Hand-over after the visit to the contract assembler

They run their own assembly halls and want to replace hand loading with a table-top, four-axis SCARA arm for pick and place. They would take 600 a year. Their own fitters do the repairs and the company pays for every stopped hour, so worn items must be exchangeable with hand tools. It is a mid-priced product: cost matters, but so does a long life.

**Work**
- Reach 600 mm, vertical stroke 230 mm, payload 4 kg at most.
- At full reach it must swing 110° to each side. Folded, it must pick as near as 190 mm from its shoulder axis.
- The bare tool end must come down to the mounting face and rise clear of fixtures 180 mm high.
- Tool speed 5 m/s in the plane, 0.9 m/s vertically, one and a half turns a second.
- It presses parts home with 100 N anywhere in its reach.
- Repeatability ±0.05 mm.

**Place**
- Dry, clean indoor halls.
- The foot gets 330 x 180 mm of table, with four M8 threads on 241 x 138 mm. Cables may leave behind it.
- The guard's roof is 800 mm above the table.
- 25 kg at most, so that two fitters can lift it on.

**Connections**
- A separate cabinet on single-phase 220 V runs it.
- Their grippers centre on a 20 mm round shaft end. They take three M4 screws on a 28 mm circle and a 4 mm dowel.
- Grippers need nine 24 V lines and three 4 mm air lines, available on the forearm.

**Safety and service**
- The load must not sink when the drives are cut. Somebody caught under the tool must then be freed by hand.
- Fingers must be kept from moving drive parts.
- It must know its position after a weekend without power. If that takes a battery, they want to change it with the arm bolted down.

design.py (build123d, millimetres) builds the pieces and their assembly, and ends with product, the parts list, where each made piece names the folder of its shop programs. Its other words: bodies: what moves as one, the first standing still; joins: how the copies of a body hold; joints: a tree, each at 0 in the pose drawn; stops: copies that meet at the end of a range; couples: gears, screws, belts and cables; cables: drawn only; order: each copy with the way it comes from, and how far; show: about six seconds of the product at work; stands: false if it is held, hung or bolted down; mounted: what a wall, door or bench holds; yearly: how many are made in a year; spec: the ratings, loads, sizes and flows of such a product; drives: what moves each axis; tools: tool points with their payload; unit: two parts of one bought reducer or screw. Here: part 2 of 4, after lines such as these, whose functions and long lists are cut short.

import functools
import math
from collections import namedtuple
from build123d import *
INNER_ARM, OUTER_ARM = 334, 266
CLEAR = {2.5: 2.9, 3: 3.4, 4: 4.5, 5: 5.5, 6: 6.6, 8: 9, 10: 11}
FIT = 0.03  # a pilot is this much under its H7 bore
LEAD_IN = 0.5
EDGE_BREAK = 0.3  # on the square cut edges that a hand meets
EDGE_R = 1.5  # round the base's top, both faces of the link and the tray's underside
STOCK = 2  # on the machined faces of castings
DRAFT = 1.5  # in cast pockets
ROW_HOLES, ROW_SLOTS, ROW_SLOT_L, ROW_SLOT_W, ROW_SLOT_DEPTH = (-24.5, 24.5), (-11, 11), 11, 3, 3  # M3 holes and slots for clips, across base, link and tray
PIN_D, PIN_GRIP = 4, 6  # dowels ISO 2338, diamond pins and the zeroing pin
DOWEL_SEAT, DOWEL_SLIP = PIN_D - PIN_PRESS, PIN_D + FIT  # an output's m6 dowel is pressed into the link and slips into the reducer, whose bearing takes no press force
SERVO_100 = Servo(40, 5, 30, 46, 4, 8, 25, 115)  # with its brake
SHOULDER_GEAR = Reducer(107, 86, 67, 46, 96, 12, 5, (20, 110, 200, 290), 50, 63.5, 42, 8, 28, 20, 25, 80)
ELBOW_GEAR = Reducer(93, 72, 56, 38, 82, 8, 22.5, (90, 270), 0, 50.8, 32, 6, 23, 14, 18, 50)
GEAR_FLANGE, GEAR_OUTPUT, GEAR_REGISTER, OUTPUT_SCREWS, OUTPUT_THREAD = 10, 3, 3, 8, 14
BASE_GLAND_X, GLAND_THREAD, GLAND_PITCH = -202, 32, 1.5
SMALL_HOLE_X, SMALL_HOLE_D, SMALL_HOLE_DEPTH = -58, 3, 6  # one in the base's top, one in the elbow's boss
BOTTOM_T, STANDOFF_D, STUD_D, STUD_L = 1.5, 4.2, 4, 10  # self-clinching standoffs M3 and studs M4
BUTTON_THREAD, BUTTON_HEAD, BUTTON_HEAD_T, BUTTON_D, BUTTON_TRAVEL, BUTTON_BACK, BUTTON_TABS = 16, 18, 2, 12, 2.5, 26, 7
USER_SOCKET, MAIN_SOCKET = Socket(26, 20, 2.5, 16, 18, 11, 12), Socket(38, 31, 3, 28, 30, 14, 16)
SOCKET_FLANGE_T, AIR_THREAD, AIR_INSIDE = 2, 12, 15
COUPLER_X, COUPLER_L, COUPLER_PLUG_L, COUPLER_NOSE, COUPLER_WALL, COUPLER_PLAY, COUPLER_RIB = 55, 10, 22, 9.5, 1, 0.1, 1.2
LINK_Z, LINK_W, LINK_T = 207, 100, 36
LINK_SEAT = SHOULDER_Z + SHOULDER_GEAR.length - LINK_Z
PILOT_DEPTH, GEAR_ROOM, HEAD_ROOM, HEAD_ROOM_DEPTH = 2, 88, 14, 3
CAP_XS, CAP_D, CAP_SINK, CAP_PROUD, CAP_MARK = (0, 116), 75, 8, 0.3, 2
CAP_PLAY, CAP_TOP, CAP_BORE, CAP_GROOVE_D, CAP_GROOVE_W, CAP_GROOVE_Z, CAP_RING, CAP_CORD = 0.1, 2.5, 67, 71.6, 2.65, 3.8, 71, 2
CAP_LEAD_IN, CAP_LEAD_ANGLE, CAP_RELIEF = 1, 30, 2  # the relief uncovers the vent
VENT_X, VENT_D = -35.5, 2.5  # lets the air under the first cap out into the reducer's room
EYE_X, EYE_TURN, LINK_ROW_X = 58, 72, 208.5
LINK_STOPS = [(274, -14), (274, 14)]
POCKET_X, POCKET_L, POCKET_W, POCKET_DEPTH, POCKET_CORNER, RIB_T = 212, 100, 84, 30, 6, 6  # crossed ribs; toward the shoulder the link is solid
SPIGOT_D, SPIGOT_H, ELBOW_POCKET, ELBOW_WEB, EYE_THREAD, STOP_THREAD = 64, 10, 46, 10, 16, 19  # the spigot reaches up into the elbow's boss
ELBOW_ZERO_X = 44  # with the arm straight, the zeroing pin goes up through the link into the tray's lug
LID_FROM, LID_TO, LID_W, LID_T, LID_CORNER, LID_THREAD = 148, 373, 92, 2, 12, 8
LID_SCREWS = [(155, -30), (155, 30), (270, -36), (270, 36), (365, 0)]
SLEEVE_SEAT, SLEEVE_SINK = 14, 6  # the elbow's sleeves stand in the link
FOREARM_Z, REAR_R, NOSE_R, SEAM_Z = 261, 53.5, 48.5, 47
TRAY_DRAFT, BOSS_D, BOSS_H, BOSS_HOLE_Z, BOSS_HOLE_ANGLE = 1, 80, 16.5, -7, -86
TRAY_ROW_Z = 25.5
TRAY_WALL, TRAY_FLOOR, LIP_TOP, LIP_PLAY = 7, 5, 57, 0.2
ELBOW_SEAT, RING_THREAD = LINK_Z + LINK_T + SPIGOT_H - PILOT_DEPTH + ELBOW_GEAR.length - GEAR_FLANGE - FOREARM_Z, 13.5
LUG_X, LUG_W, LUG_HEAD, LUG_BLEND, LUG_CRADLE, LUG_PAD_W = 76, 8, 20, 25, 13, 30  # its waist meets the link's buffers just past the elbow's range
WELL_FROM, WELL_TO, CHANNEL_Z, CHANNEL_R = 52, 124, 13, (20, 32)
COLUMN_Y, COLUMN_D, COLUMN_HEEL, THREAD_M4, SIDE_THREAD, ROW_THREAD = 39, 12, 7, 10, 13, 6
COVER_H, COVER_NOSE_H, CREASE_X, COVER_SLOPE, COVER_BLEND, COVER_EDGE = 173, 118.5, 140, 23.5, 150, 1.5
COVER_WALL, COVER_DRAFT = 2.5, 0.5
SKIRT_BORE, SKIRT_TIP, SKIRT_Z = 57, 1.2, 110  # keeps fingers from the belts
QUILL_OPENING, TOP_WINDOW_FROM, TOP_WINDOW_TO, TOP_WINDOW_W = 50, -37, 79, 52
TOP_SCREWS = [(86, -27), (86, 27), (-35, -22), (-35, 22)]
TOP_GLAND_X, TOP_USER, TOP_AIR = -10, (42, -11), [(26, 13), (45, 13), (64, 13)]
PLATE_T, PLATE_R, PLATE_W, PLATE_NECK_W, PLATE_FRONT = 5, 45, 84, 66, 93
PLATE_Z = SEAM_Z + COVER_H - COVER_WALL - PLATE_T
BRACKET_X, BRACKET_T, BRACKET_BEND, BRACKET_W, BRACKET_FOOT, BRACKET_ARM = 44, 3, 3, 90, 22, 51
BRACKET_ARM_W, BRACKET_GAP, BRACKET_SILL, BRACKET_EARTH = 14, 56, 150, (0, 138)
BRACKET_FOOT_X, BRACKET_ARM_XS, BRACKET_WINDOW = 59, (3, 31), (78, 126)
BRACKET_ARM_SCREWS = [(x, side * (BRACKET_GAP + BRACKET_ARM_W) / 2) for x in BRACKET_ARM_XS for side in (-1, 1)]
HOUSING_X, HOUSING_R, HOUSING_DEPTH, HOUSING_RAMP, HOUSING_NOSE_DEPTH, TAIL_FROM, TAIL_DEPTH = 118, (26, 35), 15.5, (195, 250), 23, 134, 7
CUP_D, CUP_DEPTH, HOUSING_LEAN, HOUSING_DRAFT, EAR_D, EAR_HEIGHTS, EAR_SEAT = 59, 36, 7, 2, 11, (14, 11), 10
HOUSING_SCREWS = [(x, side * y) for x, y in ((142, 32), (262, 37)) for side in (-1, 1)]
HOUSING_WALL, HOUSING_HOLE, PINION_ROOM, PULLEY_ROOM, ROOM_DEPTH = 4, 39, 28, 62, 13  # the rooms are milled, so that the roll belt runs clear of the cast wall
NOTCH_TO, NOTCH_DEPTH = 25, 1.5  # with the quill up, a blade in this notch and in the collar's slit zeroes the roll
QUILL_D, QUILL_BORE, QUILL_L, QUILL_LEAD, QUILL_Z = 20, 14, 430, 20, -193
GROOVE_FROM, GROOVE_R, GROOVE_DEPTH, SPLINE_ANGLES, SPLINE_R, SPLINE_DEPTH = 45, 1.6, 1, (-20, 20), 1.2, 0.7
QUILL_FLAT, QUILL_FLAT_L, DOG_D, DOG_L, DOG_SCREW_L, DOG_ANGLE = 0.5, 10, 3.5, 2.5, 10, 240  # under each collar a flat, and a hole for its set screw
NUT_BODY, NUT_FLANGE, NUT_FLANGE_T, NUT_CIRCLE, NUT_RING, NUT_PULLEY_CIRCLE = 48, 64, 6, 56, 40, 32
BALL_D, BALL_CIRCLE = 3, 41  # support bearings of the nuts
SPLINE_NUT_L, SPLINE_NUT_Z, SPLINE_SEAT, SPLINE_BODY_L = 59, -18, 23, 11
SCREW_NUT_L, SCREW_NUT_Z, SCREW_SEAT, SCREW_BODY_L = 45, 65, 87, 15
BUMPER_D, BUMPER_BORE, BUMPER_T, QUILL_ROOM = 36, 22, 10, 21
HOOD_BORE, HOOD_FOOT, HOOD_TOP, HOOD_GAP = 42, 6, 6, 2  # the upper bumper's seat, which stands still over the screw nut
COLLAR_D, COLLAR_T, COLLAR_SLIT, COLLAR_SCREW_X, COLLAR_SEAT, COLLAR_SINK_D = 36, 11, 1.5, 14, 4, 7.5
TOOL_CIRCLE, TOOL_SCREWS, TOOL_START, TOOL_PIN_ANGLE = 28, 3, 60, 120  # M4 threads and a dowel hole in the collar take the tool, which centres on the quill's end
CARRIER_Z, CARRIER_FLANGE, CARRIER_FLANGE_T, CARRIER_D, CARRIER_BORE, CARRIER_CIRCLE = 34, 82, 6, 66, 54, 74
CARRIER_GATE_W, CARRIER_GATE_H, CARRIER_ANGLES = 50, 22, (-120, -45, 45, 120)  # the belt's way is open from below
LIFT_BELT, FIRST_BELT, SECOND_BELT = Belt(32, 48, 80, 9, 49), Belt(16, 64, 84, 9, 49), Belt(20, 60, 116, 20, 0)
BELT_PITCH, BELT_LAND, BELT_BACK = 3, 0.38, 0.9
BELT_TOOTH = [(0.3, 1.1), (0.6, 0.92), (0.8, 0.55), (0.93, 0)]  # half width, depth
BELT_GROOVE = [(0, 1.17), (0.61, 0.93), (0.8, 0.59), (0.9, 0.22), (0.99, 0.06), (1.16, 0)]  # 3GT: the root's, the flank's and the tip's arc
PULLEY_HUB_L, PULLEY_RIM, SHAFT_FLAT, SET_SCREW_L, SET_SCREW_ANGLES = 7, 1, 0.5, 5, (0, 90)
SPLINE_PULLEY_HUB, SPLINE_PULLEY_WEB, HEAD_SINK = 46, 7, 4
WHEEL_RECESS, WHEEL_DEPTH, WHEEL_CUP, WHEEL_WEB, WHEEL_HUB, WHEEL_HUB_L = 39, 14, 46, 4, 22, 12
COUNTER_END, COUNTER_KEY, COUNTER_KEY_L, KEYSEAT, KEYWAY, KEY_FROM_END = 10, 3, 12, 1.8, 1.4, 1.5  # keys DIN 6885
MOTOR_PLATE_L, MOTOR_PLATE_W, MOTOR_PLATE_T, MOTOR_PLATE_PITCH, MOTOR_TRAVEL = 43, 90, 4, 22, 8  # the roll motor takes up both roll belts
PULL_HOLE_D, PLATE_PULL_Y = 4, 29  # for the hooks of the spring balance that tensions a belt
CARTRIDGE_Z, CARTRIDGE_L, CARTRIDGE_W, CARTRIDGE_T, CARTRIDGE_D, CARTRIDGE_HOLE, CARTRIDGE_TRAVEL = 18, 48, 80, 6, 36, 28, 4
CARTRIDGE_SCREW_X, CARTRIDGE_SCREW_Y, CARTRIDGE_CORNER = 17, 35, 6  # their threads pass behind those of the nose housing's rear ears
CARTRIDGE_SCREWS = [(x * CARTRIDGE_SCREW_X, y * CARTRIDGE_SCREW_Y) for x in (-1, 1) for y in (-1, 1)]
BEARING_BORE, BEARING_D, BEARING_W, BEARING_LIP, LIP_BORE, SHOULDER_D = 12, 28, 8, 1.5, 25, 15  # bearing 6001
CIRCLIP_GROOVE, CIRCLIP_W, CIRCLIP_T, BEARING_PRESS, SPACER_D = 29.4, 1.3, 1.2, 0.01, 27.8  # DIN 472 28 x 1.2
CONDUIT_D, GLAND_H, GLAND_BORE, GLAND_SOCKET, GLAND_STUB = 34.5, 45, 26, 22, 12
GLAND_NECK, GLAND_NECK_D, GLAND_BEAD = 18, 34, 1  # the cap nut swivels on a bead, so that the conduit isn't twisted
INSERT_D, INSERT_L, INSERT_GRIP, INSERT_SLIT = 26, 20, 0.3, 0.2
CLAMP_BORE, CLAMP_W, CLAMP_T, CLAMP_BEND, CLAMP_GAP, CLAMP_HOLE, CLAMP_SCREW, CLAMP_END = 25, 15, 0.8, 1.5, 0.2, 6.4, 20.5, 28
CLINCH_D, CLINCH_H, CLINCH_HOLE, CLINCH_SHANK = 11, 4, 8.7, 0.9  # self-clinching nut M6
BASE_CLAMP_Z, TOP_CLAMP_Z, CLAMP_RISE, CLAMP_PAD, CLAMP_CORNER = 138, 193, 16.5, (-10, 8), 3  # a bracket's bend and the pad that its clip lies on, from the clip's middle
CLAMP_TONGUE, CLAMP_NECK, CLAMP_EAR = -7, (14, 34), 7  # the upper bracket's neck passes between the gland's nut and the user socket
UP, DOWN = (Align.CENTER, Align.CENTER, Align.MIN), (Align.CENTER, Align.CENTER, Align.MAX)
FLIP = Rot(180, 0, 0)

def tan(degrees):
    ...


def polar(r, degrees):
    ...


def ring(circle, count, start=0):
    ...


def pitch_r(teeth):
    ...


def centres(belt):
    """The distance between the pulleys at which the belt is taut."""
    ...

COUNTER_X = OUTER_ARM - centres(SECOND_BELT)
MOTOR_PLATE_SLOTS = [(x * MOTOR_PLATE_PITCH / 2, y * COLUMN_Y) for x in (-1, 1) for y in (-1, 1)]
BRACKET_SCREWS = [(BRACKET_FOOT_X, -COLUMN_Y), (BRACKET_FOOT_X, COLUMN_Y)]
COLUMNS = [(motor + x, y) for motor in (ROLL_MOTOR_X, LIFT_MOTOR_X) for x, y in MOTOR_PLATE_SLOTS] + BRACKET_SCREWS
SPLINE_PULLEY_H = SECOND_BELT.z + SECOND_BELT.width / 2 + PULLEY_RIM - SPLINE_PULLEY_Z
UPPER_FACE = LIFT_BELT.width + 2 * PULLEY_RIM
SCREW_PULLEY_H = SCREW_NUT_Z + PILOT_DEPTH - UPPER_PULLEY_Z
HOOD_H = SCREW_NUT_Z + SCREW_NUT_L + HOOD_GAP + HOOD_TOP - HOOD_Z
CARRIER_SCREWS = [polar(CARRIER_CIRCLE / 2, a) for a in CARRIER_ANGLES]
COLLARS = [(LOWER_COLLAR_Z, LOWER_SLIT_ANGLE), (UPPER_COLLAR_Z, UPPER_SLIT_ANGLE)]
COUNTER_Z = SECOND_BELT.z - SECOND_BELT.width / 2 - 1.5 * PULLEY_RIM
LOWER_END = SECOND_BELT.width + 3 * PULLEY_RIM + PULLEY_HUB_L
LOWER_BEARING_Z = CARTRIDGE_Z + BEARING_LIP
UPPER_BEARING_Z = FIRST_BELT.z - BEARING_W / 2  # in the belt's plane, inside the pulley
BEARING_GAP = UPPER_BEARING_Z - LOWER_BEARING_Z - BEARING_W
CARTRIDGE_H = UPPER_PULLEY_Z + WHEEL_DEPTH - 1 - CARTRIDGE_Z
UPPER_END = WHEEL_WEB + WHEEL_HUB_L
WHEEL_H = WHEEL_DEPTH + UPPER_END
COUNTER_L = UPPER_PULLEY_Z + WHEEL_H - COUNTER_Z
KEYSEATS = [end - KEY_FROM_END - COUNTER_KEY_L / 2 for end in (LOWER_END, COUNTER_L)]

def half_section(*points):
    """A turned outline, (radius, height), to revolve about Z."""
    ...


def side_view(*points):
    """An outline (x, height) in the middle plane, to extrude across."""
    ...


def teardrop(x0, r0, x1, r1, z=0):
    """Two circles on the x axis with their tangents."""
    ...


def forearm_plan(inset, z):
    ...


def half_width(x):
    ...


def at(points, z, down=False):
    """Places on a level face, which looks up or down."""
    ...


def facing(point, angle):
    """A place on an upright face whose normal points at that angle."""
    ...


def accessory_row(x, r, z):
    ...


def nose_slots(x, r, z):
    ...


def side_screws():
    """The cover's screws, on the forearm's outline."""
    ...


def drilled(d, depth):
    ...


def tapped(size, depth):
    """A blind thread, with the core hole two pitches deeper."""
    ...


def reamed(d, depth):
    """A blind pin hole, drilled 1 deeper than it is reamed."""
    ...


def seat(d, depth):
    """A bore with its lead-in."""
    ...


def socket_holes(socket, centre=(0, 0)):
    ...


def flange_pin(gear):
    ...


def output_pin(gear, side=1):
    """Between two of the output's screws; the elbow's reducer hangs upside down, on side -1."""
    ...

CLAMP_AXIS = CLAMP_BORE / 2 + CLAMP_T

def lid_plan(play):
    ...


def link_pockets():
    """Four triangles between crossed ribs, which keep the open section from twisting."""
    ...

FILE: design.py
def make_inner_link():
    top = LINK_T + SPIGOT_H
    with BuildPart() as link:
        with BuildSketch():
            with Locations((INNER_ARM / 2, 0)):
                SlotCenterToCenter(INNER_ARM, LINK_W)
        extrude(amount=LINK_T)
        fillet(link.edges().filter_by(Plane.XY), EDGE_R)
        with Locations((INNER_ARM, 0, 0)):
            Cylinder(SPIGOT_D / 2, top, align=UP)
        chamfer(link.edges().group_by(Axis.Z)[-1], EDGE_BREAK)
        with Locations(FLIP):  # the shoulder reducer reaches up into the link
            seat(GEAR_ROOM, LINK_SEAT - PILOT_DEPTH)
        with Locations(at([(0, 0)], LINK_SEAT - PILOT_DEPTH, down=True)):
            seat(SHOULDER_GEAR.register, PILOT_DEPTH)
        with Locations([(x, 0, LINK_T) for x in CAP_XS]):
            drilled(CAP_D, CAP_SINK)
            Cone(CAP_D / 2, CAP_D / 2 + CAP_LEAD_IN * tan(CAP_LEAD_ANGLE), CAP_LEAD_IN, align=DOWN, mode=Mode.SUBTRACT)
        extrude(link_pockets(), POCKET_DEPTH, mode=Mode.SUBTRACT)
        extrude(lid_plan(0), LID_T, mode=Mode.SUBTRACT)
        chamfer(link.faces().sort_by(Axis.Z)[0].inner_wires().sort_by(SortBy.LENGTH)[-1].edges(), EDGE_BREAK)
        with Locations((INNER_ARM, 0, top)):
            seat(ELBOW_GEAR.register, PILOT_DEPTH)
        with Locations(at([(INNER_ARM, 0)], 0, down=True)):
            drilled(ELBOW_POCKET, top - PILOT_DEPTH - ELBOW_WEB)
        for x, gear in ((0, SHOULDER_GEAR), (INNER_ARM, ELBOW_GEAR)):
            with Locations([(x + u, v, top) for u, v in ring(gear.out_circle, OUTPUT_SCREWS)]):
                drilled(CLEAR[gear.out_screw], top)
        with Locations(at(ring(SHOULDER_GEAR.out_circle, OUTPUT_SCREWS), LINK_T - CAP_SINK)):
            drilled(HEAD_ROOM, HEAD_ROOM_DEPTH)
        with Locations(Pos(INNER_ARM, 0, 0) * Pos(*output_pin(ELBOW_GEAR, -1), top - PILOT_DEPTH)):
            reamed(DOWEL_SEAT, PIN_GRIP)
        with Locations(at([output_pin(SHOULDER_GEAR)], LINK_SEAT, down=True)):  # drilled through, so that the dowel can be driven out
            drilled(DOWEL_SEAT, PIN_GRIP)
            drilled(PIN_D - 0.2, LINK_T)
        for holes, d in (([(EYE_X, 0), (INNER_ARM + ELBOW_ZERO_X, 0)], PIN_D), ([(VENT_X, 0)], VENT_D), ([(CAP_XS[1], 0)], CLEAR[6])):
            with Locations(at(holes, LINK_T)):  # zeroing pins; vent; the hole that vents the second cap and by which it is pushed out
                drilled(d, LINK_T)
        with Locations((EYE_X, 0, LINK_T)):
            tapped(8, EYE_THREAD)
        with Locations(at(LINK_STOPS, LINK_T)):
            drilled(SLEEVE_SEAT, SLEEVE_SINK)
            tapped(10, SLEEVE_SINK + STOP_THREAD)
        with Locations([(LINK_ROW_X, y, LINK_T) for y in ROW_HOLES]):
            drilled(3, LINK_T - POCKET_DEPTH)
        with BuildSketch(Plane.XY.offset(LINK_T)):
            with Locations([(LINK_ROW_X, y) for y in ROW_SLOTS]):
                SlotOverall(ROW_SLOT_L, ROW_SLOT_W, rotation=90)
        extrude(amount=-ROW_SLOT_DEPTH, mode=Mode.SUBTRACT)
        with Locations(at(LID_SCREWS, LID_T, down=True)):
            tapped(4, LID_THREAD)
    return link.part


def make_link_lid():
    with BuildPart() as lid:
        extrude(lid_plan(0.5), LID_T)
        with Locations(at(LID_SCREWS, LID_T)):
            drilled(CLEAR[4], LID_T)
    return lid.part


def make_cap():
    r, h = (CAP_D - CAP_PLAY) / 2, CAP_SINK + CAP_PROUD
    with BuildPart() as cap:
        revolve(half_section((CAP_BORE / 2 + CAP_RELIEF, 0), (r - LEAD_IN, 0), (r, LEAD_IN), (r, h - CAP_PROUD), (r - CAP_PROUD, h), (CAP_MARK / 2, h), (0, h - CAP_MARK / 2),
                             (0, h - CAP_TOP), (CAP_BORE / 2, h - CAP_TOP), (CAP_BORE / 2, CAP_RELIEF)), Axis.Z)
        with BuildSketch(Plane.XY.offset(CAP_GROOVE_Z)):  # O-ring groove
            Circle(CAP_D)
            Circle(CAP_GROOVE_D / 2, mode=Mode.SUBTRACT)
        extrude(amount=CAP_GROOVE_W / 2, both=True, mode=Mode.SUBTRACT)
    return cap.part


# ---------------------------------------------------------------- forearm


def cast_pocket(sketch, depth, blend=3):
    """Sand that stands in a casting: drafted away from the sketch, with a blended floor."""
    with BuildPart() as pocket:
        extrude(sketch, depth, taper=DRAFT)
        fillet(pocket.faces().sort_by(Axis.Z)[0 if depth < 0 else -1].edges(), blend)
    return pocket.part


def tray_bay(x0, x1):
    with BuildSketch(Plane.XY.offset(LIP_TOP + STOCK)) as bay:
        Polygon(*[(x, s * (half_width(x) - TRAY_WALL)) for x, s in ((x0, -1), (x1, -1), (x1, 1), (x0, 1))], align=None)
        fillet(bay.vertices(), 8)
    return bay.sketch


@functools.cache
def tray_solid():
    """The tray's outside as poured, with stock on its rim, its underside and its boss."""
    top, lean = LIP_TOP + STOCK, tan(TRAY_DRAFT)
    with BuildPart() as tray:
        loft([forearm_plan((SEAM_Z + STOCK) * lean, -STOCK), forearm_plan(0, SEAM_Z), forearm_plan((top - SEAM_Z) * lean, top)], ruled=True)
        extrude(Pos(0, 0, -STOCK) * boss_plan(STOCK), -BOSS_H, taper=DRAFT)
        add(cast_pocket(teardrop(COUNTER_X - CARTRIDGE_TRAVEL / 2, CHANNEL_R[0], OUTER_ARM, CHANNEL_R[1], -STOCK), CHANNEL_Z + STOCK, 2), mode=Mode.SUBTRACT)  # way of the second roll belt
    return tray.part


@functools.cache
def tray_room():
    """What the core forms: the bays, less the columns, and the seats with their stock."""
    top, nose = LIP_TOP + STOCK, OUTER_ARM - CARRIER_FLANGE / 2 - TRAY_FLOOR
    with BuildPart() as room:
        for x0, x1, floor in ((WELL_FROM, WELL_TO, TRAY_FLOOR), (WELL_FROM + 1, nose, CARTRIDGE_Z + STOCK), (nose - 20, OUTER_ARM - 20, CARRIER_Z + STOCK), (ELBOW_GEAR.flange / 4, WELL_FROM + 20, CARRIER_Z)):
            add(cast_pocket(tray_bay(x0, x1), floor - top))
        with BuildSketch(Plane.XY.offset(CARTRIDGE_Z)):  # a pad over the stop lug
            RectangleRounded(2 * LUG_X + LUG_HEAD, LUG_PAD_W, LUG_HEAD / 2)
        extrude(amount=TRAY_FLOOR - 1 - CARTRIDGE_Z, taper=-DRAFT, mode=Mode.SUBTRACT)
        for x, y in COLUMNS:  # under the motor plates and the harness bracket
            heel = COLUMN_HEEL * ((x, y) in BRACKET_SCREWS)
            with BuildSketch(Plane.XY.offset(top)):
                with Locations((x - heel / 2, y + math.copysign(1.5, y))):
                    if heel:
                        RectangleRounded(COLUMN_D + heel, COLUMN_D + 3, COLUMN_D / 2 - 1)
                    else:
                        SlotCenterToCenter(3, COLUMN_D, rotation=90)
            extrude(amount=TRAY_FLOOR - 1 - top, taper=-DRAFT, mode=Mode.SUBTRACT)
        for x, d, floor in ((0, ELBOW_GEAR.flange + 1, ELBOW_SEAT), (0, ELBOW_GEAR.body, -2 * BOSS_H), (OUTER_ARM, CARRIER_FLANGE, CARRIER_Z), (OUTER_ARM, NUT_FLANGE + 1, SPLINE_SEAT), (OUTER_ARM, NUT_BODY, -STOCK)):
            with Locations((x, 0, top)):
                Cone(d / 2 - STOCK - (top - floor - STOCK) * tan(DRAFT), d / 2 - STOCK, top - floor - STOCK, align=DOWN)
    return room.part


def boss_plan(stock=0):
    """The elbow boss with its stop lug, whose flanks are hollowed to the buffers."""
    with BuildSketch() as plan:
        Circle(BOSS_D / 2 + stock)
        Rectangle(LUG_X, LUG_W + 2 * stock, align=(Align.MIN, Align.CENTER))
        with Locations((LUG_X, 0)):
            Circle(LUG_HEAD / 2 + stock)
        fillet([v for v in plan.vertices() if BOSS_D / 2 + stock < v.X < LUG_X], LUG_CRADLE - stock)
        fillet([v for v in plan.vertices() if 0 < v.X < BOSS_D / 2 + stock], LUG_BLEND - stock)
    return plan.sketch


def cartridge_seat():
    with BuildSketch(Plane.XY.offset(CARTRIDGE_Z)) as plan:
        with Locations((COUNTER_X, 0)):
            RectangleRounded(CARTRIDGE_L + CARTRIDGE_TRAVEL + 2, CARTRIDGE_W + 2, CARTRIDGE_CORNER + 1)
    return plan.sketch


def make_forearm_tray():
    with BuildPart() as tray:
        add(tray_solid())
        add(tray_room(), mode=Mode.SUBTRACT)
        split(bisect_by=Plane.XY.offset(LIP_TOP), keep=Keep.BOTTOM)
        split(bisect_by=Plane.XY, keep=Keep.TOP)
        fillet(tray.faces().sort_by(Axis.Z)[0].outer_wire().edges(), EDGE_R)
        with BuildSketch(Plane.XY.offset(SEAM_Z)):  # step for the cover
            add(forearm_plan(-STOCK, 0))
            add(forearm_plan(COVER_WALL + LIP_PLAY, 0), mode=Mode.SUBTRACT)
        extrude(amount=LIP_TOP, mode=Mode.SUBTRACT)
        extrude(boss_plan(), -BOSS_H)
        for z in (-BOSS_H, SEAM_Z):  # the edges of the boss and of the seam
            chamfer(tray.faces().filter_by_position(Axis.Z, z - 0.01, z + 0.01).filter_by(Plane.XY)[0].outer_wire().edges(), EDGE_BREAK)
        with Locations((0, 0, LIP_TOP)):
            drilled(ELBOW_GEAR.flange + 1, LIP_TOP - ELBOW_SEAT)
        with Locations((0, 0, ELBOW_SEAT)):
            seat(ELBOW_GEAR.body, ELBOW_SEAT + BOSS_H)
        with Locations((OUTER_ARM, 0, LIP_TOP)):
            drilled(CARRIER_FLANGE, LIP_TOP - CARRIER_Z)
            drilled(NUT_FLANGE + 1, LIP_TOP - SPLINE_SEAT)
        with Locations((OUTER_ARM, 0, SPLINE_SEAT)):
            seat(NUT_BODY, SPLINE_SEAT - CHANNEL_Z + 1)
        extrude(cartridge_seat(), LIP_TOP, mode=Mode.SUBTRACT)
        with Locations((COUNTER_X, 0, CARTRIDGE_Z)):
            drilled(CARTRIDGE_HOLE, CARTRIDGE_Z - CHANNEL_Z + 1)
        with Locations(at(ring(ELBOW_GEAR.circle, ELBOW_GEAR.screws, ELBOW_GEAR.start), ELBOW_SEAT)):
            tapped(5, RING_THREAD)
        with Locations((*flange_pin(ELBOW_GEAR), ELBOW_SEAT)):
            reamed(PIN_D, PIN_GRIP)
        with Locations(at([(ELBOW_ZERO_X, 0)], -BOSS_H, down=True)):
            reamed(PIN_D, PIN_GRIP)
        with Locations([(OUTER_ARM + x, y, SPLINE_SEAT) for x, y in ring(NUT_CIRCLE, 6)]):
            drilled(4, SPLINE_SEAT - CHANNEL_Z + 1)
        with Locations(at(COLUMNS, LIP_TOP), [(OUTER_ARM + x, y, CARRIER_Z) for x, y in CARRIER_SCREWS],
                       [(COUNTER_X + x, y, CARTRIDGE_Z) for x, y in CARTRIDGE_SCREWS], at(HOUSING_SCREWS, 0, down=True)):
            tapped(4, THREAD_M4)
        with Locations(side_screws()):
            drilled(4, SIDE_THREAD)
        with Locations(accessory_row(OUTER_ARM, NOSE_R, TRAY_ROW_Z)):
            tapped(3, ROW_THREAD)
        extrude(nose_slots(OUTER_ARM, NOSE_R, TRAY_ROW_Z), 2 * ROW_SLOT_DEPTH, mode=Mode.SUBTRACT)
        with Locations(facing((*polar(BOSS_D / 2, BOSS_HOLE_ANGLE), BOSS_HOLE_Z), BOSS_HOLE_ANGLE)):
            drilled(SMALL_HOLE_D, SMALL_HOLE_DEPTH)
    return tray.part


@functools.cache
def cover_body(wall):
    """The cover's outside, or with its wall the room in it; z = 0 is the seam."""
    high, low = COVER_H - wall, COVER_NOSE_H - wall
    crease = CREASE_X - wall * tan(COVER_SLOPE / 2)
    with BuildPart() as body:
        loft([forearm_plan(wall, 0), forearm_plan(wall + (COVER_H + 1) * tan(COVER_DRAFT), COVER_H + 1)], ruled=True)
        with BuildSketch(Plane.XZ) as side:
            valley = crease + (high - low) / tan(COVER_SLOPE)
            Polygon((-2 * REAR_R, -1), (2 * OUTER_ARM, -1), (2 * OUTER_ARM, low), (valley, low), (crease, high), (-2 * REAR_R, high), align=None)
            fillet(side.vertices().sort_by_distance((valley, low))[0], COVER_BLEND + wall)
            fillet(side.vertices().sort_by_distance((crease, high))[0], 2 * COVER_WALL - wall)
        extrude(amount=2 * REAR_R, both=True, mode=Mode.INTERSECT)
        roof = body.faces().filter_by(lambda f: f.normal_at().Z > 0.5)
        rim = [e for f in roof for e in f.edges() if abs(e.position_at(0.5).Y) > 1 or e.geom_type != GeomType.LINE]
        fillet(rim, COVER_EDGE if not wall else COVER_EDGE / 2)
    return body.part


@functools.cache
def cover_room():
    """The cover's inside, with the skirt that hangs round the quill's opening."""
    r, low, high = SKIRT_BORE / 2, SKIRT_Z - SEAM_Z, COVER_H
    lean = (high - low) * tan(COVER_DRAFT)
    skirt = half_section((r, low), (r + SKIRT_TIP, low), (r + SKIRT_TIP + lean, high), (r - lean, high))
    with BuildPart() as room:
        add(cover_body(COVER_WALL))
        revolve(Pos(OUTER_ARM, 0, 0) * skirt, Axis((OUTER_ARM, 0, 0), (0, 0, 1)), mode=Mode.SUBTRACT)
        fillet([e for e in room.edges(Select.NEW) if e.bounding_box().min.Z > low + 1], COVER_EDGE / 2)
    return room.part


def cover_openings():
    with BuildPart() as openings:
        with BuildSketch() as plan:
            with Locations(((TOP_WINDOW_FROM + TOP_WINDOW_TO) / 2, 0)):
                Rectangle(TOP_WINDOW_TO - TOP_WINDOW_FROM, TOP_WINDOW_W)
            fillet(plan.vertices().group_by(Axis.X)[-1], 3)
            fillet(plan.vertices().group_by(Axis.X)[0], TOP_WINDOW_W / 2 - 2)
            with Locations((OUTER_ARM, 0)):
                Circle(QUILL_OPENING / 2)
            with Locations(TOP_SCREWS):
                Circle(CLEAR[4] / 2)
        extrude(amount=COVER_H + 1)
    return openings.part


def make_cover():
    with BuildPart() as cover:
        add(cover_body(0))
        add(cover_room(), mode=Mode.SUBTRACT)
        add(cover_openings(), mode=Mode.SUBTRACT)
        with Locations([Pos(0, 0, -SEAM_Z) * place for place in side_screws()]):
            drilled(CLEAR[4], 2 * COVER_WALL)
    return cover.part


def housing_body(wall, top):
    """The nose housing's outside, or with its wall the room in it."""
    lean, (r0, r1) = tan(HOUSING_LEAN), (r - wall for r in HOUSING_R)
    with BuildPart() as body:
        loft([teardrop(HOUSING_X, r0 + z * lean, OUTER_ARM, r1 + z * lean, z) for z in (-HOUSING_NOSE_DEPTH - 1, top)], ruled=True)
        tail = [(HOUSING_X - HOUSING_R[0] - 1, z) for z in (top + 1, wall - TAIL_DEPTH)]
        extrude(side_view(*tail, (TAIL_FROM, wall - HOUSING_DEPTH), (HOUSING_RAMP[0], wall - HOUSING_DEPTH), (HOUSING_RAMP[1], wall - HOUSING_NOSE_DEPTH),
                          (2 * OUTER_ARM, wall - HOUSING_NOSE_DEPTH), (2 * OUTER_ARM, top + 1)), REAR_R, both=True, mode=Mode.INTERSECT)
        fillet([e for e in body.edges() if e.bounding_box().max.Z < -1 and abs(e.center().Y) + e.bounding_box().size.X > 1], 2)
        r, h = CUP_D / 2 - wall, CUP_DEPTH - HOUSING_DEPTH
        with Locations((OUTER_ARM, 0, wall - CUP_DEPTH)):
            Cone(r - h * tan(HOUSING_DRAFT), r, h, align=UP)
        fillet(body.edges().group_by(Axis.Z)[0], 2 if wall else 1.5)
    return body.part


@functools.cache
def housing_solid():
    """The nose housing's outside as poured, with stock on its joint face."""
    with BuildPart() as housing:
        add(housing_body(0, STOCK))
        (x0, y0), (x1, y1) = HOUSING_SCREWS[1::2]
        for (x, y), height in zip(HOUSING_SCREWS[1::2], EAR_HEIGHTS):  # ears
            with BuildSketch(Plane.XY.offset(STOCK)):
                with Locations((x, 0)):
                    SlotCenterToCenter(2 * y, EAR_D + 1, rotation=90)
            extrude(amount=-height - STOCK, taper=HOUSING_DRAFT)
        with BuildSketch(Plane.XY.offset(STOCK)):  # a web from ear to ear
            Polygon((x0, -y0 - 2), (x1, -y1 - 2), (x1, y1 + 2), (x0, y0 + 2), align=None)
        extrude(amount=-STOCK - HOUSING_WALL, taper=HOUSING_DRAFT)
    return housing.part


def make_nose_housing():
    with BuildPart() as housing:
        add(housing_solid())
        add(housing_body(HOUSING_WALL, STOCK + 1), mode=Mode.SUBTRACT)
        split(bisect_by=Plane.XY, keep=Keep.BOTTOM)
        with Locations((OUTER_ARM, 0, 0)):
            drilled(HOUSING_HOLE, CUP_DEPTH)
            drilled(PULLEY_ROOM, ROOM_DEPTH)
        with Locations((COUNTER_X, 0, 0)):
            drilled(PINION_ROOM, ROOM_DEPTH)
        with BuildSketch(Plane.XY.offset(-CUP_DEPTH)):  # the roll's zero notch
            with Locations((OUTER_ARM, 0)):
                SlotCenterPoint((-NOTCH_TO / 2, 0), (-NOTCH_TO, 0), COLLAR_SLIT)
        extrude(amount=NOTCH_DEPTH, mode=Mode.SUBTRACT)
        with Locations(at(HOUSING_SCREWS, 0)):
            drilled(CLEAR[4], CUP_DEPTH)
        with Locations(at(HOUSING_SCREWS, -EAR_SEAT)):  # the heads' seats
            drilled(8, CUP_DEPTH)
    return housing.part


PLATE_HOLES = [((TOP_GLAND_X, 0), GLAND_THREAD + 0.3), (TOP_USER, USER_SOCKET.body + 0.3)] + [(p, AIR_THREAD + 0.3) for p in TOP_AIR]
PLATE_THREADS = [(p, 4) for p in TOP_SCREWS + BRACKET_ARM_SCREWS] + [(p, USER_SOCKET.screw) for p in socket_holes(USER_SOCKET, TOP_USER)]


def make_user_plate():
    with BuildPart() as plate:
        with BuildSketch() as plan:
            with Locations((-PLATE_R, 0)):
                Rectangle(PLATE_R + BRACKET_X, PLATE_W, align=(Align.MIN, Align.CENTER))
            fillet(plan.vertices().group_by(Axis.X)[0], PLATE_W / 2 - 8)
            Rectangle(PLATE_FRONT, PLATE_NECK_W, align=(Align.MIN, Align.CENTER))
            fillet([v for v in plan.vertices() if v.X > 0], 3)
            for centre, d in PLATE_HOLES + PLATE_THREADS:
                with Locations(centre):
                    Circle(d / 2, mode=Mode.SUBTRACT)
        extrude(amount=PLATE_T)
    return plate.part


BRACKET_H = PLATE_Z - LIP_TOP
BRACKET_TOP_W = BRACKET_GAP + 2 * BRACKET_ARM_W
BRACKET_TAPER, BRACKET_SILL_R = (20, 60), 10


def make_harness_bracket():
    """A Z of sheet: foot, upright and two arms, between which the harness passes. Origin at the upright's back, under the foot."""
    t, r = BRACKET_T, BRACKET_BEND
    with BuildPart() as bracket:
        with BuildSketch(Plane.XZ) as side:
            Polygon((0, 0), (BRACKET_FOOT, 0), (BRACKET_FOOT, t), (t, t), (t, BRACKET_H), (t - BRACKET_ARM, BRACKET_H), (t - BRACKET_ARM, BRACKET_H - t), (0, BRACKET_H - t), align=None)
            for corner, radius in (((0, 0), r + t), ((t, t), r), ((t, BRACKET_H), r + t), ((0, BRACKET_H - t), r)):
                fillet(side.vertices().sort_by_distance(corner)[0], radius)
        extrude(amount=BRACKET_W / 2, both=True)
        with BuildSketch(Plane.YZ):
            edge = [(BRACKET_W / 2, -1), (BRACKET_W / 2, BRACKET_TAPER[0]), (BRACKET_TOP_W / 2, BRACKET_TAPER[1]), (BRACKET_TOP_W / 2, BRACKET_H + 1)]
            Polygon(*edge, *[(-y, z) for y, z in edge[::-1]], align=None)
            with Locations((0, BRACKET_SILL - LIP_TOP)):
                RectangleRounded(BRACKET_GAP, BRACKET_H, BRACKET_SILL_R, align=(Align.CENTER, Align.MIN), mode=Mode.SUBTRACT)
            with Locations((0, BRACKET_WINDOW[0] - LIP_TOP)):
                RectangleRounded(BRACKET_GAP, BRACKET_WINDOW[1] - BRACKET_WINDOW[0], BRACKET_SILL_R, align=(Align.CENTER, Align.MIN), mode=Mode.SUBTRACT)
            with Locations((BRACKET_EARTH[0], BRACKET_EARTH[1] - LIP_TOP)):
                Circle(STUD_D / 2, mode=Mode.SUBTRACT)
        extrude(amount=BRACKET_ARM, both=True, mode=Mode.INTERSECT)
        with Locations([(x - BRACKET_X, y, t) for x, y in BRACKET_SCREWS], [(x - BRACKET_X, y, BRACKET_H) for x, y in BRACKET_ARM_SCREWS]):
            drilled(CLEAR[4], t)
    return bracket.part


CLAMP_FOOT_SCREWS = [(x - TOP_GLAND_X, y + CLAMP_AXIS) for x, y in BRACKET_ARM_SCREWS if y < 0]


def upper_clamp_pad():
    with BuildSketch() as pad:
        with Locations((CLAMP_TONGUE, CLAMP_PAD[0])):
            RectangleRounded(CLAMP_NECK[1] - CLAMP_TONGUE, CLAMP_PAD[1] - CLAMP_PAD[0], CLAMP_CORNER, align=Align.MIN)
    return pad.sketch


def upper_clamp_foot():
    (x0, y), (x1, _) = CLAMP_FOOT_SCREWS
    with BuildSketch() as foot:
        with Locations(((x0 + x1) / 2, y)):
            RectangleRounded(x1 - x0 + 2 * CLAMP_EAR, 2 * CLAMP_EAR, CLAMP_CORNER)
        with Locations(CLAMP_FOOT_SCREWS):
            Circle(CLEAR[4] / 2, mode=Mode.SUBTRACT)
    return foot.sketch


def make_upper_clamp_bracket():
    """An angle of sheet under one arm of the harness bracket. Origin on the pad, behind the clip's loop."""
    t, r, end = BRACKET_T, BRACKET_BEND, CLAMP_FOOT_SCREWS[0][1] + CLAMP_EAR
    with BuildPart() as bracket:
        with BuildSketch(Plane.YZ.offset(CLAMP_NECK[0])) as neck:
            Polygon((-t, 0), (0, 0), (0, CLAMP_RISE), (end, CLAMP_RISE), (end, CLAMP_RISE - t), (-t, CLAMP_RISE - t), align=None)
            for corner, radius in (((0, CLAMP_RISE), r + t), ((-t, CLAMP_RISE - t), r)):
                fillet(neck.vertices().sort_by_distance(corner)[0], radius)
        extrude(amount=CLAMP_NECK[1] - CLAMP_NECK[0])
        extrude(Plane.XZ * upper_clamp_pad(), t)
        extrude(Pos(0, 0, CLAMP_RISE) * upper_clamp_foot(), -t)
        with Locations(facing((CLAMP_SCREW, 0, 0), 90)):
            drilled(CLINCH_HOLE, t)
    return bracket.part

def make_motor_plate():
    with BuildPart() as plate:
        with BuildSketch():
            RectangleRounded(MOTOR_PLATE_L, MOTOR_PLATE_W, 4)
            Circle(SERVO_100.pilot / 2 + 0.1, mode=Mode.SUBTRACT)
            with Locations(MOTOR_PLATE_SLOTS):
                SlotCenterToCenter(MOTOR_TRAVEL, CLEAR[4], mode=Mode.SUBTRACT)
            with Locations((0, -PLATE_PULL_Y), (0, PLATE_PULL_Y)):
                Circle(PULL_HOLE_D / 2, mode=Mode.SUBTRACT)
            with Locations(ring(SERVO_100.circle, 4, 45)):
                Circle(SERVO_100.screw / 2, mode=Mode.SUBTRACT)
        extrude(amount=MOTOR_PLATE_T)
    return plate.part


CARRIER_H = SCREW_SEAT - CARRIER_Z


def carrier_section():
    flange, r, bore, nut = CARRIER_FLANGE / 2 - FIT / 2, CARRIER_D / 2, CARRIER_BORE / 2, NUT_BODY / 2
    outside = [(flange - LEAD_IN, 0), (flange, LEAD_IN), (flange, CARRIER_FLANGE_T), (r, CARRIER_FLANGE_T), (r, CARRIER_H - LEAD_IN), (r - LEAD_IN, CARRIER_H)]
    inside = [(nut + LEAD_IN, CARRIER_H), (nut, CARRIER_H - LEAD_IN), (nut, CARRIER_H - SCREW_BODY_L), (bore, CARRIER_H - SCREW_BODY_L), (bore, 0)]
    return outside, inside


def make_nut_carrier():
    outside, inside = carrier_section()
    with BuildPart() as carrier:
        revolve(half_section(*outside, *inside), Axis.Z)
        Box(CARRIER_FLANGE, CARRIER_GATE_W, CARRIER_GATE_H, align=(Align.MAX, Align.CENTER, Align.MIN), mode=Mode.SUBTRACT)  # the belt's way
        with Locations(at(CARRIER_SCREWS, CARRIER_FLANGE_T)):
            drilled(CLEAR[4], CARRIER_FLANGE_T)
        with Locations(at(ring(NUT_CIRCLE, 6), CARRIER_H)):
            tapped(4, THREAD_M4)
    return carrier.part


def hood_section():
    foot, r, bore = NUT_FLANGE / 2, NUT_BODY / 2, HOOD_BORE / 2
    outside = [(r - LEAD_IN, HOOD_H), (r, HOOD_H - LEAD_IN), (r, HOOD_FOOT), (foot, HOOD_FOOT), (foot, 0)]
    inside = [(bore + LEAD_IN, 0), (bore, LEAD_IN), (bore, HOOD_H - HOOD_TOP), (BUMPER_BORE / 2, HOOD_H - HOOD_TOP), (BUMPER_BORE / 2, HOOD_H)]
    return outside, inside


def make_bumper_seat():
    """A hood on the screw nut's fixed flange: on the turning nut, the bumper would lock against the collar like a jam nut."""
    outside, inside = hood_section()
    with BuildPart() as hood:
        revolve(half_section(*outside, *inside), Axis.Z)
        with Locations(at(ring(NUT_CIRCLE, 6), HOOD_FOOT)):
            drilled(CLEAR[4], HOOD_FOOT)
    return hood.part


def tip_r(teeth):
    return pitch_r(teeth) - BELT_LAND


def tooth_points(teeth, k):
    """Through the kth groove from +x, and on to the middle of the land behind it."""
    r, turn = tip_r(teeth), 360 * k / teeth
    groove = [(-w, depth) for w, depth in BELT_GROOVE[:0:-1]] + BELT_GROOVE
    return [polar(r - depth, turn + math.degrees(math.asin(w / (r - depth)))) for w, depth in groove] + [polar(r, turn + 180 / teeth)]


@functools.cache
def toothed(teeth):
    """The section of a 3GT pulley, and of the toothed bar that the large ones are cut from."""
    points = [point for k in range(teeth) for point in tooth_points(teeth, k)]
    with BuildSketch() as section:
        with BuildLine():
            for k in range(0, len(points), 2):
                ThreePointArc(points[k], points[k + 1], points[(k + 2) % len(points)])
        make_face()
    return section.sketch


def screw_seats(length):
    """Sunk screws from a pulley's underside into its nut."""
    with Locations(at(ring(NUT_PULLEY_CIRCLE, 4, 45), 0, down=True)):
        drilled(CLEAR[4], length)
        drilled(COLLAR_SINK_D, HEAD_SINK)


def make_spline_pulley():
    face = SECOND_BELT.width + 2 * PULLEY_RIM
    with BuildPart() as pulley:
        Cylinder(SPLINE_PULLEY_HUB / 2, SPLINE_PULLEY_H - face, align=UP)
        extrude(Pos(0, 0, SPLINE_PULLEY_H - face) * toothed(SECOND_BELT.large), face)
        with Locations((0, 0, SPLINE_PULLEY_H)):
            seat(NUT_RING, SPLINE_PULLEY_H - SPLINE_PULLEY_WEB)
        Hole(QUILL_ROOM / 2)
        screw_seats(SPLINE_PULLEY_WEB)
    return pulley.part


def make_screw_pulley():
    with BuildPart() as pulley:
        extrude(toothed(LIFT_BELT.large), SCREW_PULLEY_H)
        with Locations((0, 0, SCREW_PULLEY_H)):
            seat(NUT_RING, PILOT_DEPTH)
        Hole(QUILL_ROOM / 2)
        screw_seats(SCREW_PULLEY_H)
    return pulley.part


def keyway(length):
    Box(COUNTER_END / 2 + KEYWAY, COUNTER_KEY, length, align=(Align.MIN, Align.CENTER, Align.MIN), mode=Mode.SUBTRACT)


def make_counter_pulley():
    """A bell over the upper bearing."""
    with BuildPart() as pulley:
        extrude(toothed(FIRST_BELT.large), UPPER_FACE)
        Cylinder(WHEEL_CUP / 2, WHEEL_DEPTH + WHEEL_WEB, align=UP)
        Cylinder(WHEEL_HUB / 2, WHEEL_H, align=UP)
        with Locations(FLIP):
            drilled(WHEEL_RECESS, WHEEL_DEPTH)
        with Locations(Pos(0, 0, WHEEL_DEPTH) * FLIP):
            seat(COUNTER_END, UPPER_END)
        keyway(WHEEL_H)
        with Locations(facing((WHEEL_HUB / 2, 0, WHEEL_H - WHEEL_HUB_L / 2), 0)):
            drilled(4, WHEEL_HUB / 2)
    return pulley.part


def countershaft_section():
    end, journal, shoulder = (COUNTER_END - FIT / 2) / 2, (BEARING_BORE + BEARING_PRESS) / 2, SHOULDER_D / 2
    low, high, lead = LOWER_BEARING_Z + BEARING_W - COUNTER_Z, UPPER_BEARING_Z - COUNTER_Z, 0.3
    return [(end - LEAD_IN, 0), (end, LEAD_IN), (end, LOWER_END), (journal - lead, LOWER_END), (journal, LOWER_END + lead), (journal, low), (shoulder, low), (shoulder, high), (journal, high),
            (journal, COUNTER_L - UPPER_END - lead), (journal - lead, COUNTER_L - UPPER_END), (end, COUNTER_L - UPPER_END), (end, COUNTER_L - LEAD_IN), (end - LEAD_IN, COUNTER_L)]


def make_countershaft():
    with BuildPart() as shaft:
        revolve(half_section((0, 0), *countershaft_section(), (0, COUNTER_L)), Axis.Z)
        with BuildSketch(Plane.YZ.offset(COUNTER_END / 2 - KEYSEAT)):
            with Locations([(0, z) for z in KEYSEATS]):
                SlotOverall(COUNTER_KEY_L, COUNTER_KEY, rotation=90)
        extrude(amount=KEYSEAT, mode=Mode.SUBTRACT)
    return shaft.part


CIRCLIP_Z = UPPER_BEARING_Z + BEARING_W - CARTRIDGE_Z
CARTRIDGE_PULLS = [(0, -CARTRIDGE_SCREW_Y), (0, CARTRIDGE_SCREW_Y)]


def make_bearing_cartridge():
    with BuildPart() as cartridge:
        with BuildSketch():
            RectangleRounded(CARTRIDGE_L, CARTRIDGE_W, CARTRIDGE_CORNER)
            with Locations(CARTRIDGE_SCREWS):
                SlotCenterToCenter(CARTRIDGE_TRAVEL, CLEAR[4], mode=Mode.SUBTRACT)
            with Locations(CARTRIDGE_PULLS):
                Circle(PULL_HOLE_D / 2, mode=Mode.SUBTRACT)
        extrude(amount=CARTRIDGE_T)
        Cylinder(CARTRIDGE_D / 2, CARTRIDGE_H, align=UP)
        with Locations((0, 0, CARTRIDGE_H)):
            seat(BEARING_D, CARTRIDGE_H - BEARING_LIP)
        Hole(LIP_BORE / 2)
        with Locations((0, 0, CIRCLIP_Z + CIRCLIP_W)):
            drilled(CIRCLIP_GROOVE, CIRCLIP_W)
    return cartridge.part


def make_bearing_spacer():
    with BuildPart() as spacer:
        Cylinder(SPACER_D / 2, BEARING_GAP, align=UP)
        Hole(LIP_BORE / 2)
    return spacer.part


def make_stop_collar():
    with BuildPart() as collar:
        Cylinder(COLLAR_D / 2, COLLAR_T, align=UP)
        Hole(QUILL_D / 2)
        chamfer(collar.edges().filter_by(GeomType.CIRCLE), LEAD_IN)
        Box(COLLAR_D, COLLAR_SLIT, COLLAR_T, align=(Align.MIN, Align.CENTER, Align.MIN), mode=Mode.SUBTRACT)
        with Locations(facing((COLLAR_SCREW_X, -COLLAR_D / 2, COLLAR_T / 2), -90)):
            drilled(COLLAR_SINK_D, COLLAR_D / 2 - COLLAR_SEAT)
            drilled(CLEAR[4], COLLAR_D / 2)
            drilled(4, COLLAR_D)
        with Locations(at(ring(TOOL_CIRCLE, TOOL_SCREWS, TOOL_START), COLLAR_T)):
            drilled(4, COLLAR_T)
        with Locations((*polar(TOOL_CIRCLE / 2, TOOL_PIN_ANGLE), COLLAR_T)):
            drilled(PIN_D, COLLAR_T)
        with Locations(facing((*polar(COLLAR_D / 2, DOG_ANGLE), COLLAR_T / 2), DOG_ANGLE)):  # its set screw's dog stands in the quill's wall
            drilled(5, COLLAR_D / 2)
    return collar.part


def make_bumper():
    with BuildPart() as bumper:
        Cylinder(BUMPER_D / 2, BUMPER_T, align=UP)
        Hole(BUMPER_BORE / 2)
    return bumper.part


# ---------------------------------------------------------------- bought parts of the quill and its belts


def spline_places(r):
    return [polar(r, 120 * k + a - 135) for k in range(3) for a in SPLINE_ANGLES]


def make_quill():
    centre = QUILL_D / 2 + GROOVE_R - GROOVE_DEPTH
    with BuildPart() as turn:
        with BuildLine():
            path = Helix(QUILL_LEAD, QUILL_LEAD, centre)
        with BuildSketch(Plane.XZ):
            with Locations((centre, 0)):
                Circle(GROOVE_R)
        sweep(path=path, is_frenet=True)
    with BuildPart() as quill:
        with BuildSketch():
            Circle(QUILL_D / 2)
            Circle(QUILL_BORE / 2, mode=Mode.SUBTRACT)
            with Locations(spline_places(QUILL_D / 2 + SPLINE_R - SPLINE_DEPTH)):
                Circle(SPLINE_R, mode=Mode.SUBTRACT)
        extrude(amount=QUILL_L)
        r = QUILL_D / 2
        for end, inward in ((0, LEAD_IN), (QUILL_L, -LEAD_IN)):  # lead-ins
            revolve(half_section((r - 2 * LEAD_IN, end - inward), (r + LEAD_IN, end - inward), (r + LEAD_IN, end + 2 * inward)), Axis.Z, mode=Mode.SUBTRACT)
        with Locations([facing((*polar(r, slit + DOG_ANGLE), z + COLLAR_T / 2 - QUILL_Z), slit + DOG_ANGLE) for z, slit in COLLARS]):
            Box(QUILL_FLAT_L, QUILL_D, 2 * QUILL_FLAT, mode=Mode.SUBTRACT)
            drilled(DOG_D, r / 2)
        for z in range(GROOVE_FROM, QUILL_L, QUILL_LEAD):
            add(Pos(0, 0, z) * Rot(0, 0, -20) * turn.part, mode=Mode.SUBTRACT)
    return quill.part


def support_balls(body):
    """Heights of the two ball rows that carry a rotary nut; z = 0 is the flange's seat."""
    return [3 - body, NUT_FLANGE_T - 3]


def make_nut_flange(body):
    with BuildPart() as flange:
        Cylinder(NUT_FLANGE / 2, NUT_FLANGE_T, align=UP)
        Cylinder(NUT_BODY / 2 - FIT / 2, body, align=DOWN)
        Hole(BALL_CIRCLE - NUT_RING / 2)
        with Locations([(0, 0, z) for z in support_balls(body)]):
            Torus(BALL_CIRCLE / 2, BALL_D / 2 + 0.02, mode=Mode.SUBTRACT)
        with Locations(ring(NUT_CIRCLE, 6)):
            Hole(CLEAR[4] / 2)
    return flange.part


def make_support_bearing():
    """A row of balls on its cage."""
    with BuildPart() as row:
        Cylinder(BALL_CIRCLE / 2 + 0.25, 1)
        Hole(BALL_CIRCLE / 2 - 0.25)
        with Locations([Rot(0, 0, 18 * k) * Pos(BALL_CIRCLE / 2, 0, 0) * Rot(0, 0, 90) for k in range(20)]):
            Sphere(BALL_D / 2)
    return row.part


def make_rotary_nut(length, seat_z, body, splined):
    """z = 0 is the end that takes the pulley; the balls that run in the quill are plain ribs."""
    with BuildPart() as nut:
        with BuildSketch():
            Circle(NUT_RING / 2 - FIT / 2)
            Circle(QUILL_D / 2 + 0.03, mode=Mode.SUBTRACT)
            if splined:
                with Locations(spline_places(QUILL_D / 2 + SPLINE_R - SPLINE_DEPTH)):
                    Circle(SPLINE_R - 0.03)
        extrude(amount=length)
        with Locations([(0, 0, seat_z + z) for z in support_balls(body)]):
            Torus(BALL_CIRCLE / 2, BALL_D / 2 + 0.02, mode=Mode.SUBTRACT)
        with Locations(at(ring(NUT_PULLEY_CIRCLE, 4, 45), 0, down=True)):
            drilled(4, THREAD_M4)
    return nut.part


def small_hub(belt):
    return 2 * round(min(tip_r(belt.small) + 2, 10))


def make_small_pulley(belt, keyed=False):
    """A flanged stock pulley, with a key under its set screw or with two set screws; z = 0 is the hub's end."""
    face = belt.width + PULLEY_RIM
    with BuildPart() as pulley:
        Cylinder(small_hub(belt) / 2, PULLEY_HUB_L, align=UP)
        with Locations((0, 0, PULLEY_HUB_L), (0, 0, PULLEY_HUB_L + PULLEY_RIM + face)):
            Cylinder(round(tip_r(belt.small) + 2), PULLEY_RIM, align=UP)
        extrude(Pos(0, 0, PULLEY_HUB_L + PULLEY_RIM) * toothed(belt.small), face)
        Hole((COUNTER_END if keyed else SERVO_100.shaft) / 2)
        if keyed:
            keyway(LOWER_END)
        with Locations([facing((*polar(small_hub(belt) / 2, a), PULLEY_HUB_L / 2), a) for a in SET_SCREW_ANGLES[:2 - keyed]]):
            drilled(4, small_hub(belt) / 2)
    return pulley.part


def belt_point(belt, s, h):
    """The point s along the loop from the back of the large pulley, h outside the pitch line; the small pulley is at the origin."""
    r1, r2, c = pitch_r(belt.small), pitch_r(belt.large), centres(belt)
    wrap, length = math.acos((r1 - r2) / c), belt.teeth * BELT_PITCH
    s = (s + length / 2) % length - length / 2
    side, s, run = math.copysign(1, s), abs(s), c * math.sin(wrap)
    if s < r2 * wrap:
        return c + (r2 + h) * math.cos(s / r2), side * (r2 + h) * math.sin(s / r2)
    s -= r2 * wrap
    if s < run:
        return c + (r2 + h) * math.cos(wrap) - s * math.sin(wrap), side * ((r2 + h) * math.sin(wrap) + s * math.cos(wrap))
    a = wrap + (s - run) / r1
    return (r1 + h) * math.cos(a), side * (r1 + h) * math.sin(a)


def make_belt(belt):
    tooth = [(-w, depth) for w, depth in BELT_TOOTH[::-1]] + BELT_TOOTH
    inside = [belt_point(belt, k * BELT_PITCH + w, -BELT_LAND - depth) for k in range(belt.teeth) for w, depth in tooth]
    with BuildPart() as loop:
        with BuildSketch():
            add(teardrop(0, pitch_r(belt.small) + BELT_BACK, centres(belt), pitch_r(belt.large) + BELT_BACK))
            add(Face(Wire.make_polygon(inside)), mode=Mode.SUBTRACT)
        extrude(amount=belt.width / 2, both=True)
    return loop.part


def make_bearing_ring(inner, outer):
    with BuildPart() as bearing:
        Cylinder(outer / 2, BEARING_W, align=UP)
        Hole(inner / 2)
    return bearing.part


def make_circlip():
    with BuildPart() as clip:
        with BuildSketch():
            Circle(CIRCLIP_GROOVE / 2)
            with Locations((0, -0.6)):
                Circle(CIRCLIP_GROOVE / 2 - 2.3, mode=Mode.SUBTRACT)
            with Locations((-4.7, -11), (4.7, -11)):
                Circle(2.1)
                Circle(1, mode=Mode.SUBTRACT)
            Rectangle(5.4, CIRCLIP_GROOVE, align=(Align.CENTER, Align.MAX), mode=Mode.SUBTRACT)
        extrude(amount=CIRCLIP_T)
    return clip.part


# ---------------------------------------------------------------- bought fittings: z = 0 is the panel's outer face


# The harness: each cable's lane in the conduit, and its diameter
LANES = ring(18.4, 9) + ring(6, 3)
HARNESS = {"elbow power": (2, 5.5), "elbow encoder": (7, 4.5), "lift power": (1, 5.5), "lift encoder": (11, 4.5), "brakes": (10, 3.5), "roll power": (3, 5.5),
           "roll encoder": (9, 4.5), "earth": (0, 2.5), "user lines": (6, 6), "air 1": (4, 4), "air 2": (5, 4), "air 3": (8, 4)}


def gland_neck(play):
    r, top = GLAND_NECK_D / 2 + play, GLAND_H - GLAND_SOCKET
    return [(r, GLAND_NECK + play), (r, top - 2 - play), (r + GLAND_BEAD, top - 2 - play), (r + GLAND_BEAD, top - 1 + play), (r, top - 1 + play), (r, top)]


def make_conduit_gland():
    with BuildPart() as gland:
        revolve(half_section((0, -GLAND_STUB), (GLAND_THREAD / 2, -GLAND_STUB), (GLAND_THREAD / 2, 0), (21, 0), (21, 13), (23, 13), (23, GLAND_NECK), *gland_neck(0), (0, GLAND_H - GLAND_SOCKET)), Axis.Z)
        with BuildSketch(Plane.XY.offset(1)):  # spanner flats
            RegularPolygon(23.2, 8)
        extrude(amount=10)
        Hole(GLAND_BORE / 2)
    return gland.part


def make_gland_swivel():
    """The cap nut, which holds the conduit and turns with it."""
    play, socket = 0.1, CONDUIT_D / 2 + 0.25
    with BuildPart() as swivel:
        revolve(half_section(*gland_neck(play), (socket, GLAND_H - GLAND_SOCKET), (socket, GLAND_H), (19.5, GLAND_H), (22, GLAND_H - 4), (22, 21), (20.5, 21), (20.5, GLAND_NECK + play)), Axis.Z)
        with Locations((0, 0, 22)):  # ribs
            with PolarLocations(22, 12):
                Box(2.6, 4, 17, align=UP)
    return swivel.part


def make_harness_insert():
    """It is slit to take each lead from the side, and drawn free: the clip squeezes it by a sixth of its section."""
    with BuildPart() as insert:
        Cylinder(INSERT_D / 2, INSERT_L)
        for lane, d in HARNESS.values():
            with Locations(Pos(*LANES[lane]) * Rot(0, 0, math.degrees(math.atan2(*LANES[lane][::-1])))):
                Hole((d - INSERT_GRIP) / 2)
                Box(INSERT_D, INSERT_SLIT, INSERT_L, align=(Align.MIN, Align.CENTER, Align.CENTER), mode=Mode.SUBTRACT)
    return insert.part


def make_harness_clip():
    """z = 0 is the bracket's pad, the harness runs along y, the screw is at +x."""
    r, bend, leg = CLAMP_AXIS - CLAMP_T / 2, CLAMP_BEND + CLAMP_T / 2, 1.5 * CLAMP_T + CLAMP_GAP
    fall = math.degrees(math.asin((CLAMP_AXIS - leg - bend) / (r + bend)))
    knee = polar(r + bend, fall)[0]
    with BuildPart() as clip:
        with BuildLine(Plane.XZ) as path:
            Line((CLAMP_END, CLAMP_T / 2), (0, CLAMP_T / 2))
            CenterArc((0, CLAMP_AXIS), r, -90, -270 - fall)
            CenterArc((knee, leg + bend), bend, 180 - fall, 90 + fall)
            Line((knee, leg), (CLAMP_END, leg))
        with BuildSketch(Plane((CLAMP_END, 0, CLAMP_T / 2), x_dir=(0, 1, 0), z_dir=(-1, 0, 0))):
            Rectangle(CLAMP_W, CLAMP_T)
        sweep(path=path.line)
        with Locations((CLAMP_SCREW, 0)):
            Hole(CLAMP_HOLE / 2)
        fillet(clip.edges().filter_by(Axis.Z).group_by(Axis.X)[-1], 0.4 * CLAMP_W)
    return clip.part


def make_clinch_nut():
    with BuildPart() as nut:
        Cylinder(CLINCH_D / 2, CLINCH_H, align=UP)
        Cylinder(CLINCH_HOLE / 2, CLINCH_SHANK, align=DOWN)
        Hole(6 / 2)
    return nut.part


def coupler_nose(coupler, grow):
    """The block of contacts with its coding rib, which stands opposite the latch."""
    height = coupler.rows * coupler.pitch
    with BuildSketch() as nose:
        Rectangle(height + 2 * grow, coupler.poles * coupler.pitch + 2 * grow)
        with Locations((-height / 2, coupler.code)):
            Rectangle(2 * (COUPLER_WALL + grow), COUPLER_RIB + 2 * grow)
    return nose.sketch


def coupler_body(coupler):
    return coupler.rows * coupler.pitch + 2 * COUPLER_WALL, coupler.poles * coupler.pitch + 2 * COUPLER_WALL


def make_coupler(coupler):
    """The live half, on the panel's side, with sunk contacts and the latch; z = 0 is where the halves meet."""
    r = coupler_body(coupler)[0] / 2
    with BuildPart() as socket:
        Box(*coupler_body(coupler), COUPLER_L, align=DOWN)
        extrude(coupler_nose(coupler, 0), COUPLER_NOSE)
        with Locations((0, 0, COUPLER_NOSE)):
            with GridLocations(coupler.pitch, coupler.pitch, coupler.rows, coupler.poles):
                drilled(coupler.pitch / 3, COUPLER_NOSE)
        with BuildSketch(Plane.XZ):
            Polygon((r, -1), (r, -3), (r + 1.3, -3), (r + 1.3, -8), (r + 2.3, -8), (r + 2.3, 6), (r + 1.3, 6), (r + 0.2, 4.1), (r + 1.3, 4.1), (r + 1.3, -1), align=None)
        extrude(amount=2, both=True)
    return socket.part


def make_coupler_plug(coupler):
    """The shrouded pins, on the load's side; it is slim enough to pass the gland."""
    r = coupler_body(coupler)[0] / 2
    with BuildPart() as plug:
        Box(*coupler_body(coupler), COUPLER_PLUG_L, align=UP)
        extrude(coupler_nose(coupler, COUPLER_PLAY), COUPLER_NOSE + COUPLER_PLAY, mode=Mode.SUBTRACT)
        with Locations((0, 0, COUPLER_NOSE + COUPLER_PLAY)):
            with GridLocations(coupler.pitch, coupler.pitch, coupler.rows, coupler.poles):
                Cylinder(coupler.pitch / 8, COUPLER_NOSE - 2, align=DOWN)
        with BuildSketch(Plane.XZ):  # the latch's catch
            Polygon((r, 1), (r + 1.2, 3), (r + 1.2, 4), (r, 4), align=None)
        extrude(amount=1.5, both=True)
    return plug.part


def make_button_body():
    with BuildPart() as body:
        Cylinder(BUTTON_HEAD / 2, BUTTON_HEAD_T, align=UP)
        chamfer(body.edges().sort_by(Axis.Z)[-1], 0.8)
        Cylinder(BUTTON_THREAD / 2, 15, align=DOWN)
        Cylinder(BUTTON_THREAD / 2 - 1, BUTTON_BACK, align=DOWN)
        with Locations([(x, 0, -BUTTON_BACK) for x in (-4, 0, 4)]):
            Box(0.5, 2.8, BUTTON_TABS, align=DOWN)
        with Locations((0, 0, BUTTON_HEAD_T)):
            drilled(BUTTON_D + 0.2, 2 * BUTTON_TRAVEL + 0.1)
    return body.part


def make_button_cap():
    with BuildPart() as cap:
        with Locations((0, 0, BUTTON_HEAD_T - BUTTON_TRAVEL)):
            Cylinder(BUTTON_D / 2, BUTTON_TRAVEL + 0.3, align=UP)
        fillet(cap.edges().sort_by(Axis.Z)[-1], 0.25)
    return cap.part


def make_lock_nut(thread, flats, height):
    with BuildPart() as nut:
        with BuildSketch():
            RegularPolygon(flats / 2, 6, major_radius=False, rotation=30)
            Circle(thread / 2, mode=Mode.SUBTRACT)
        extrude(amount=height)
    return nut.part
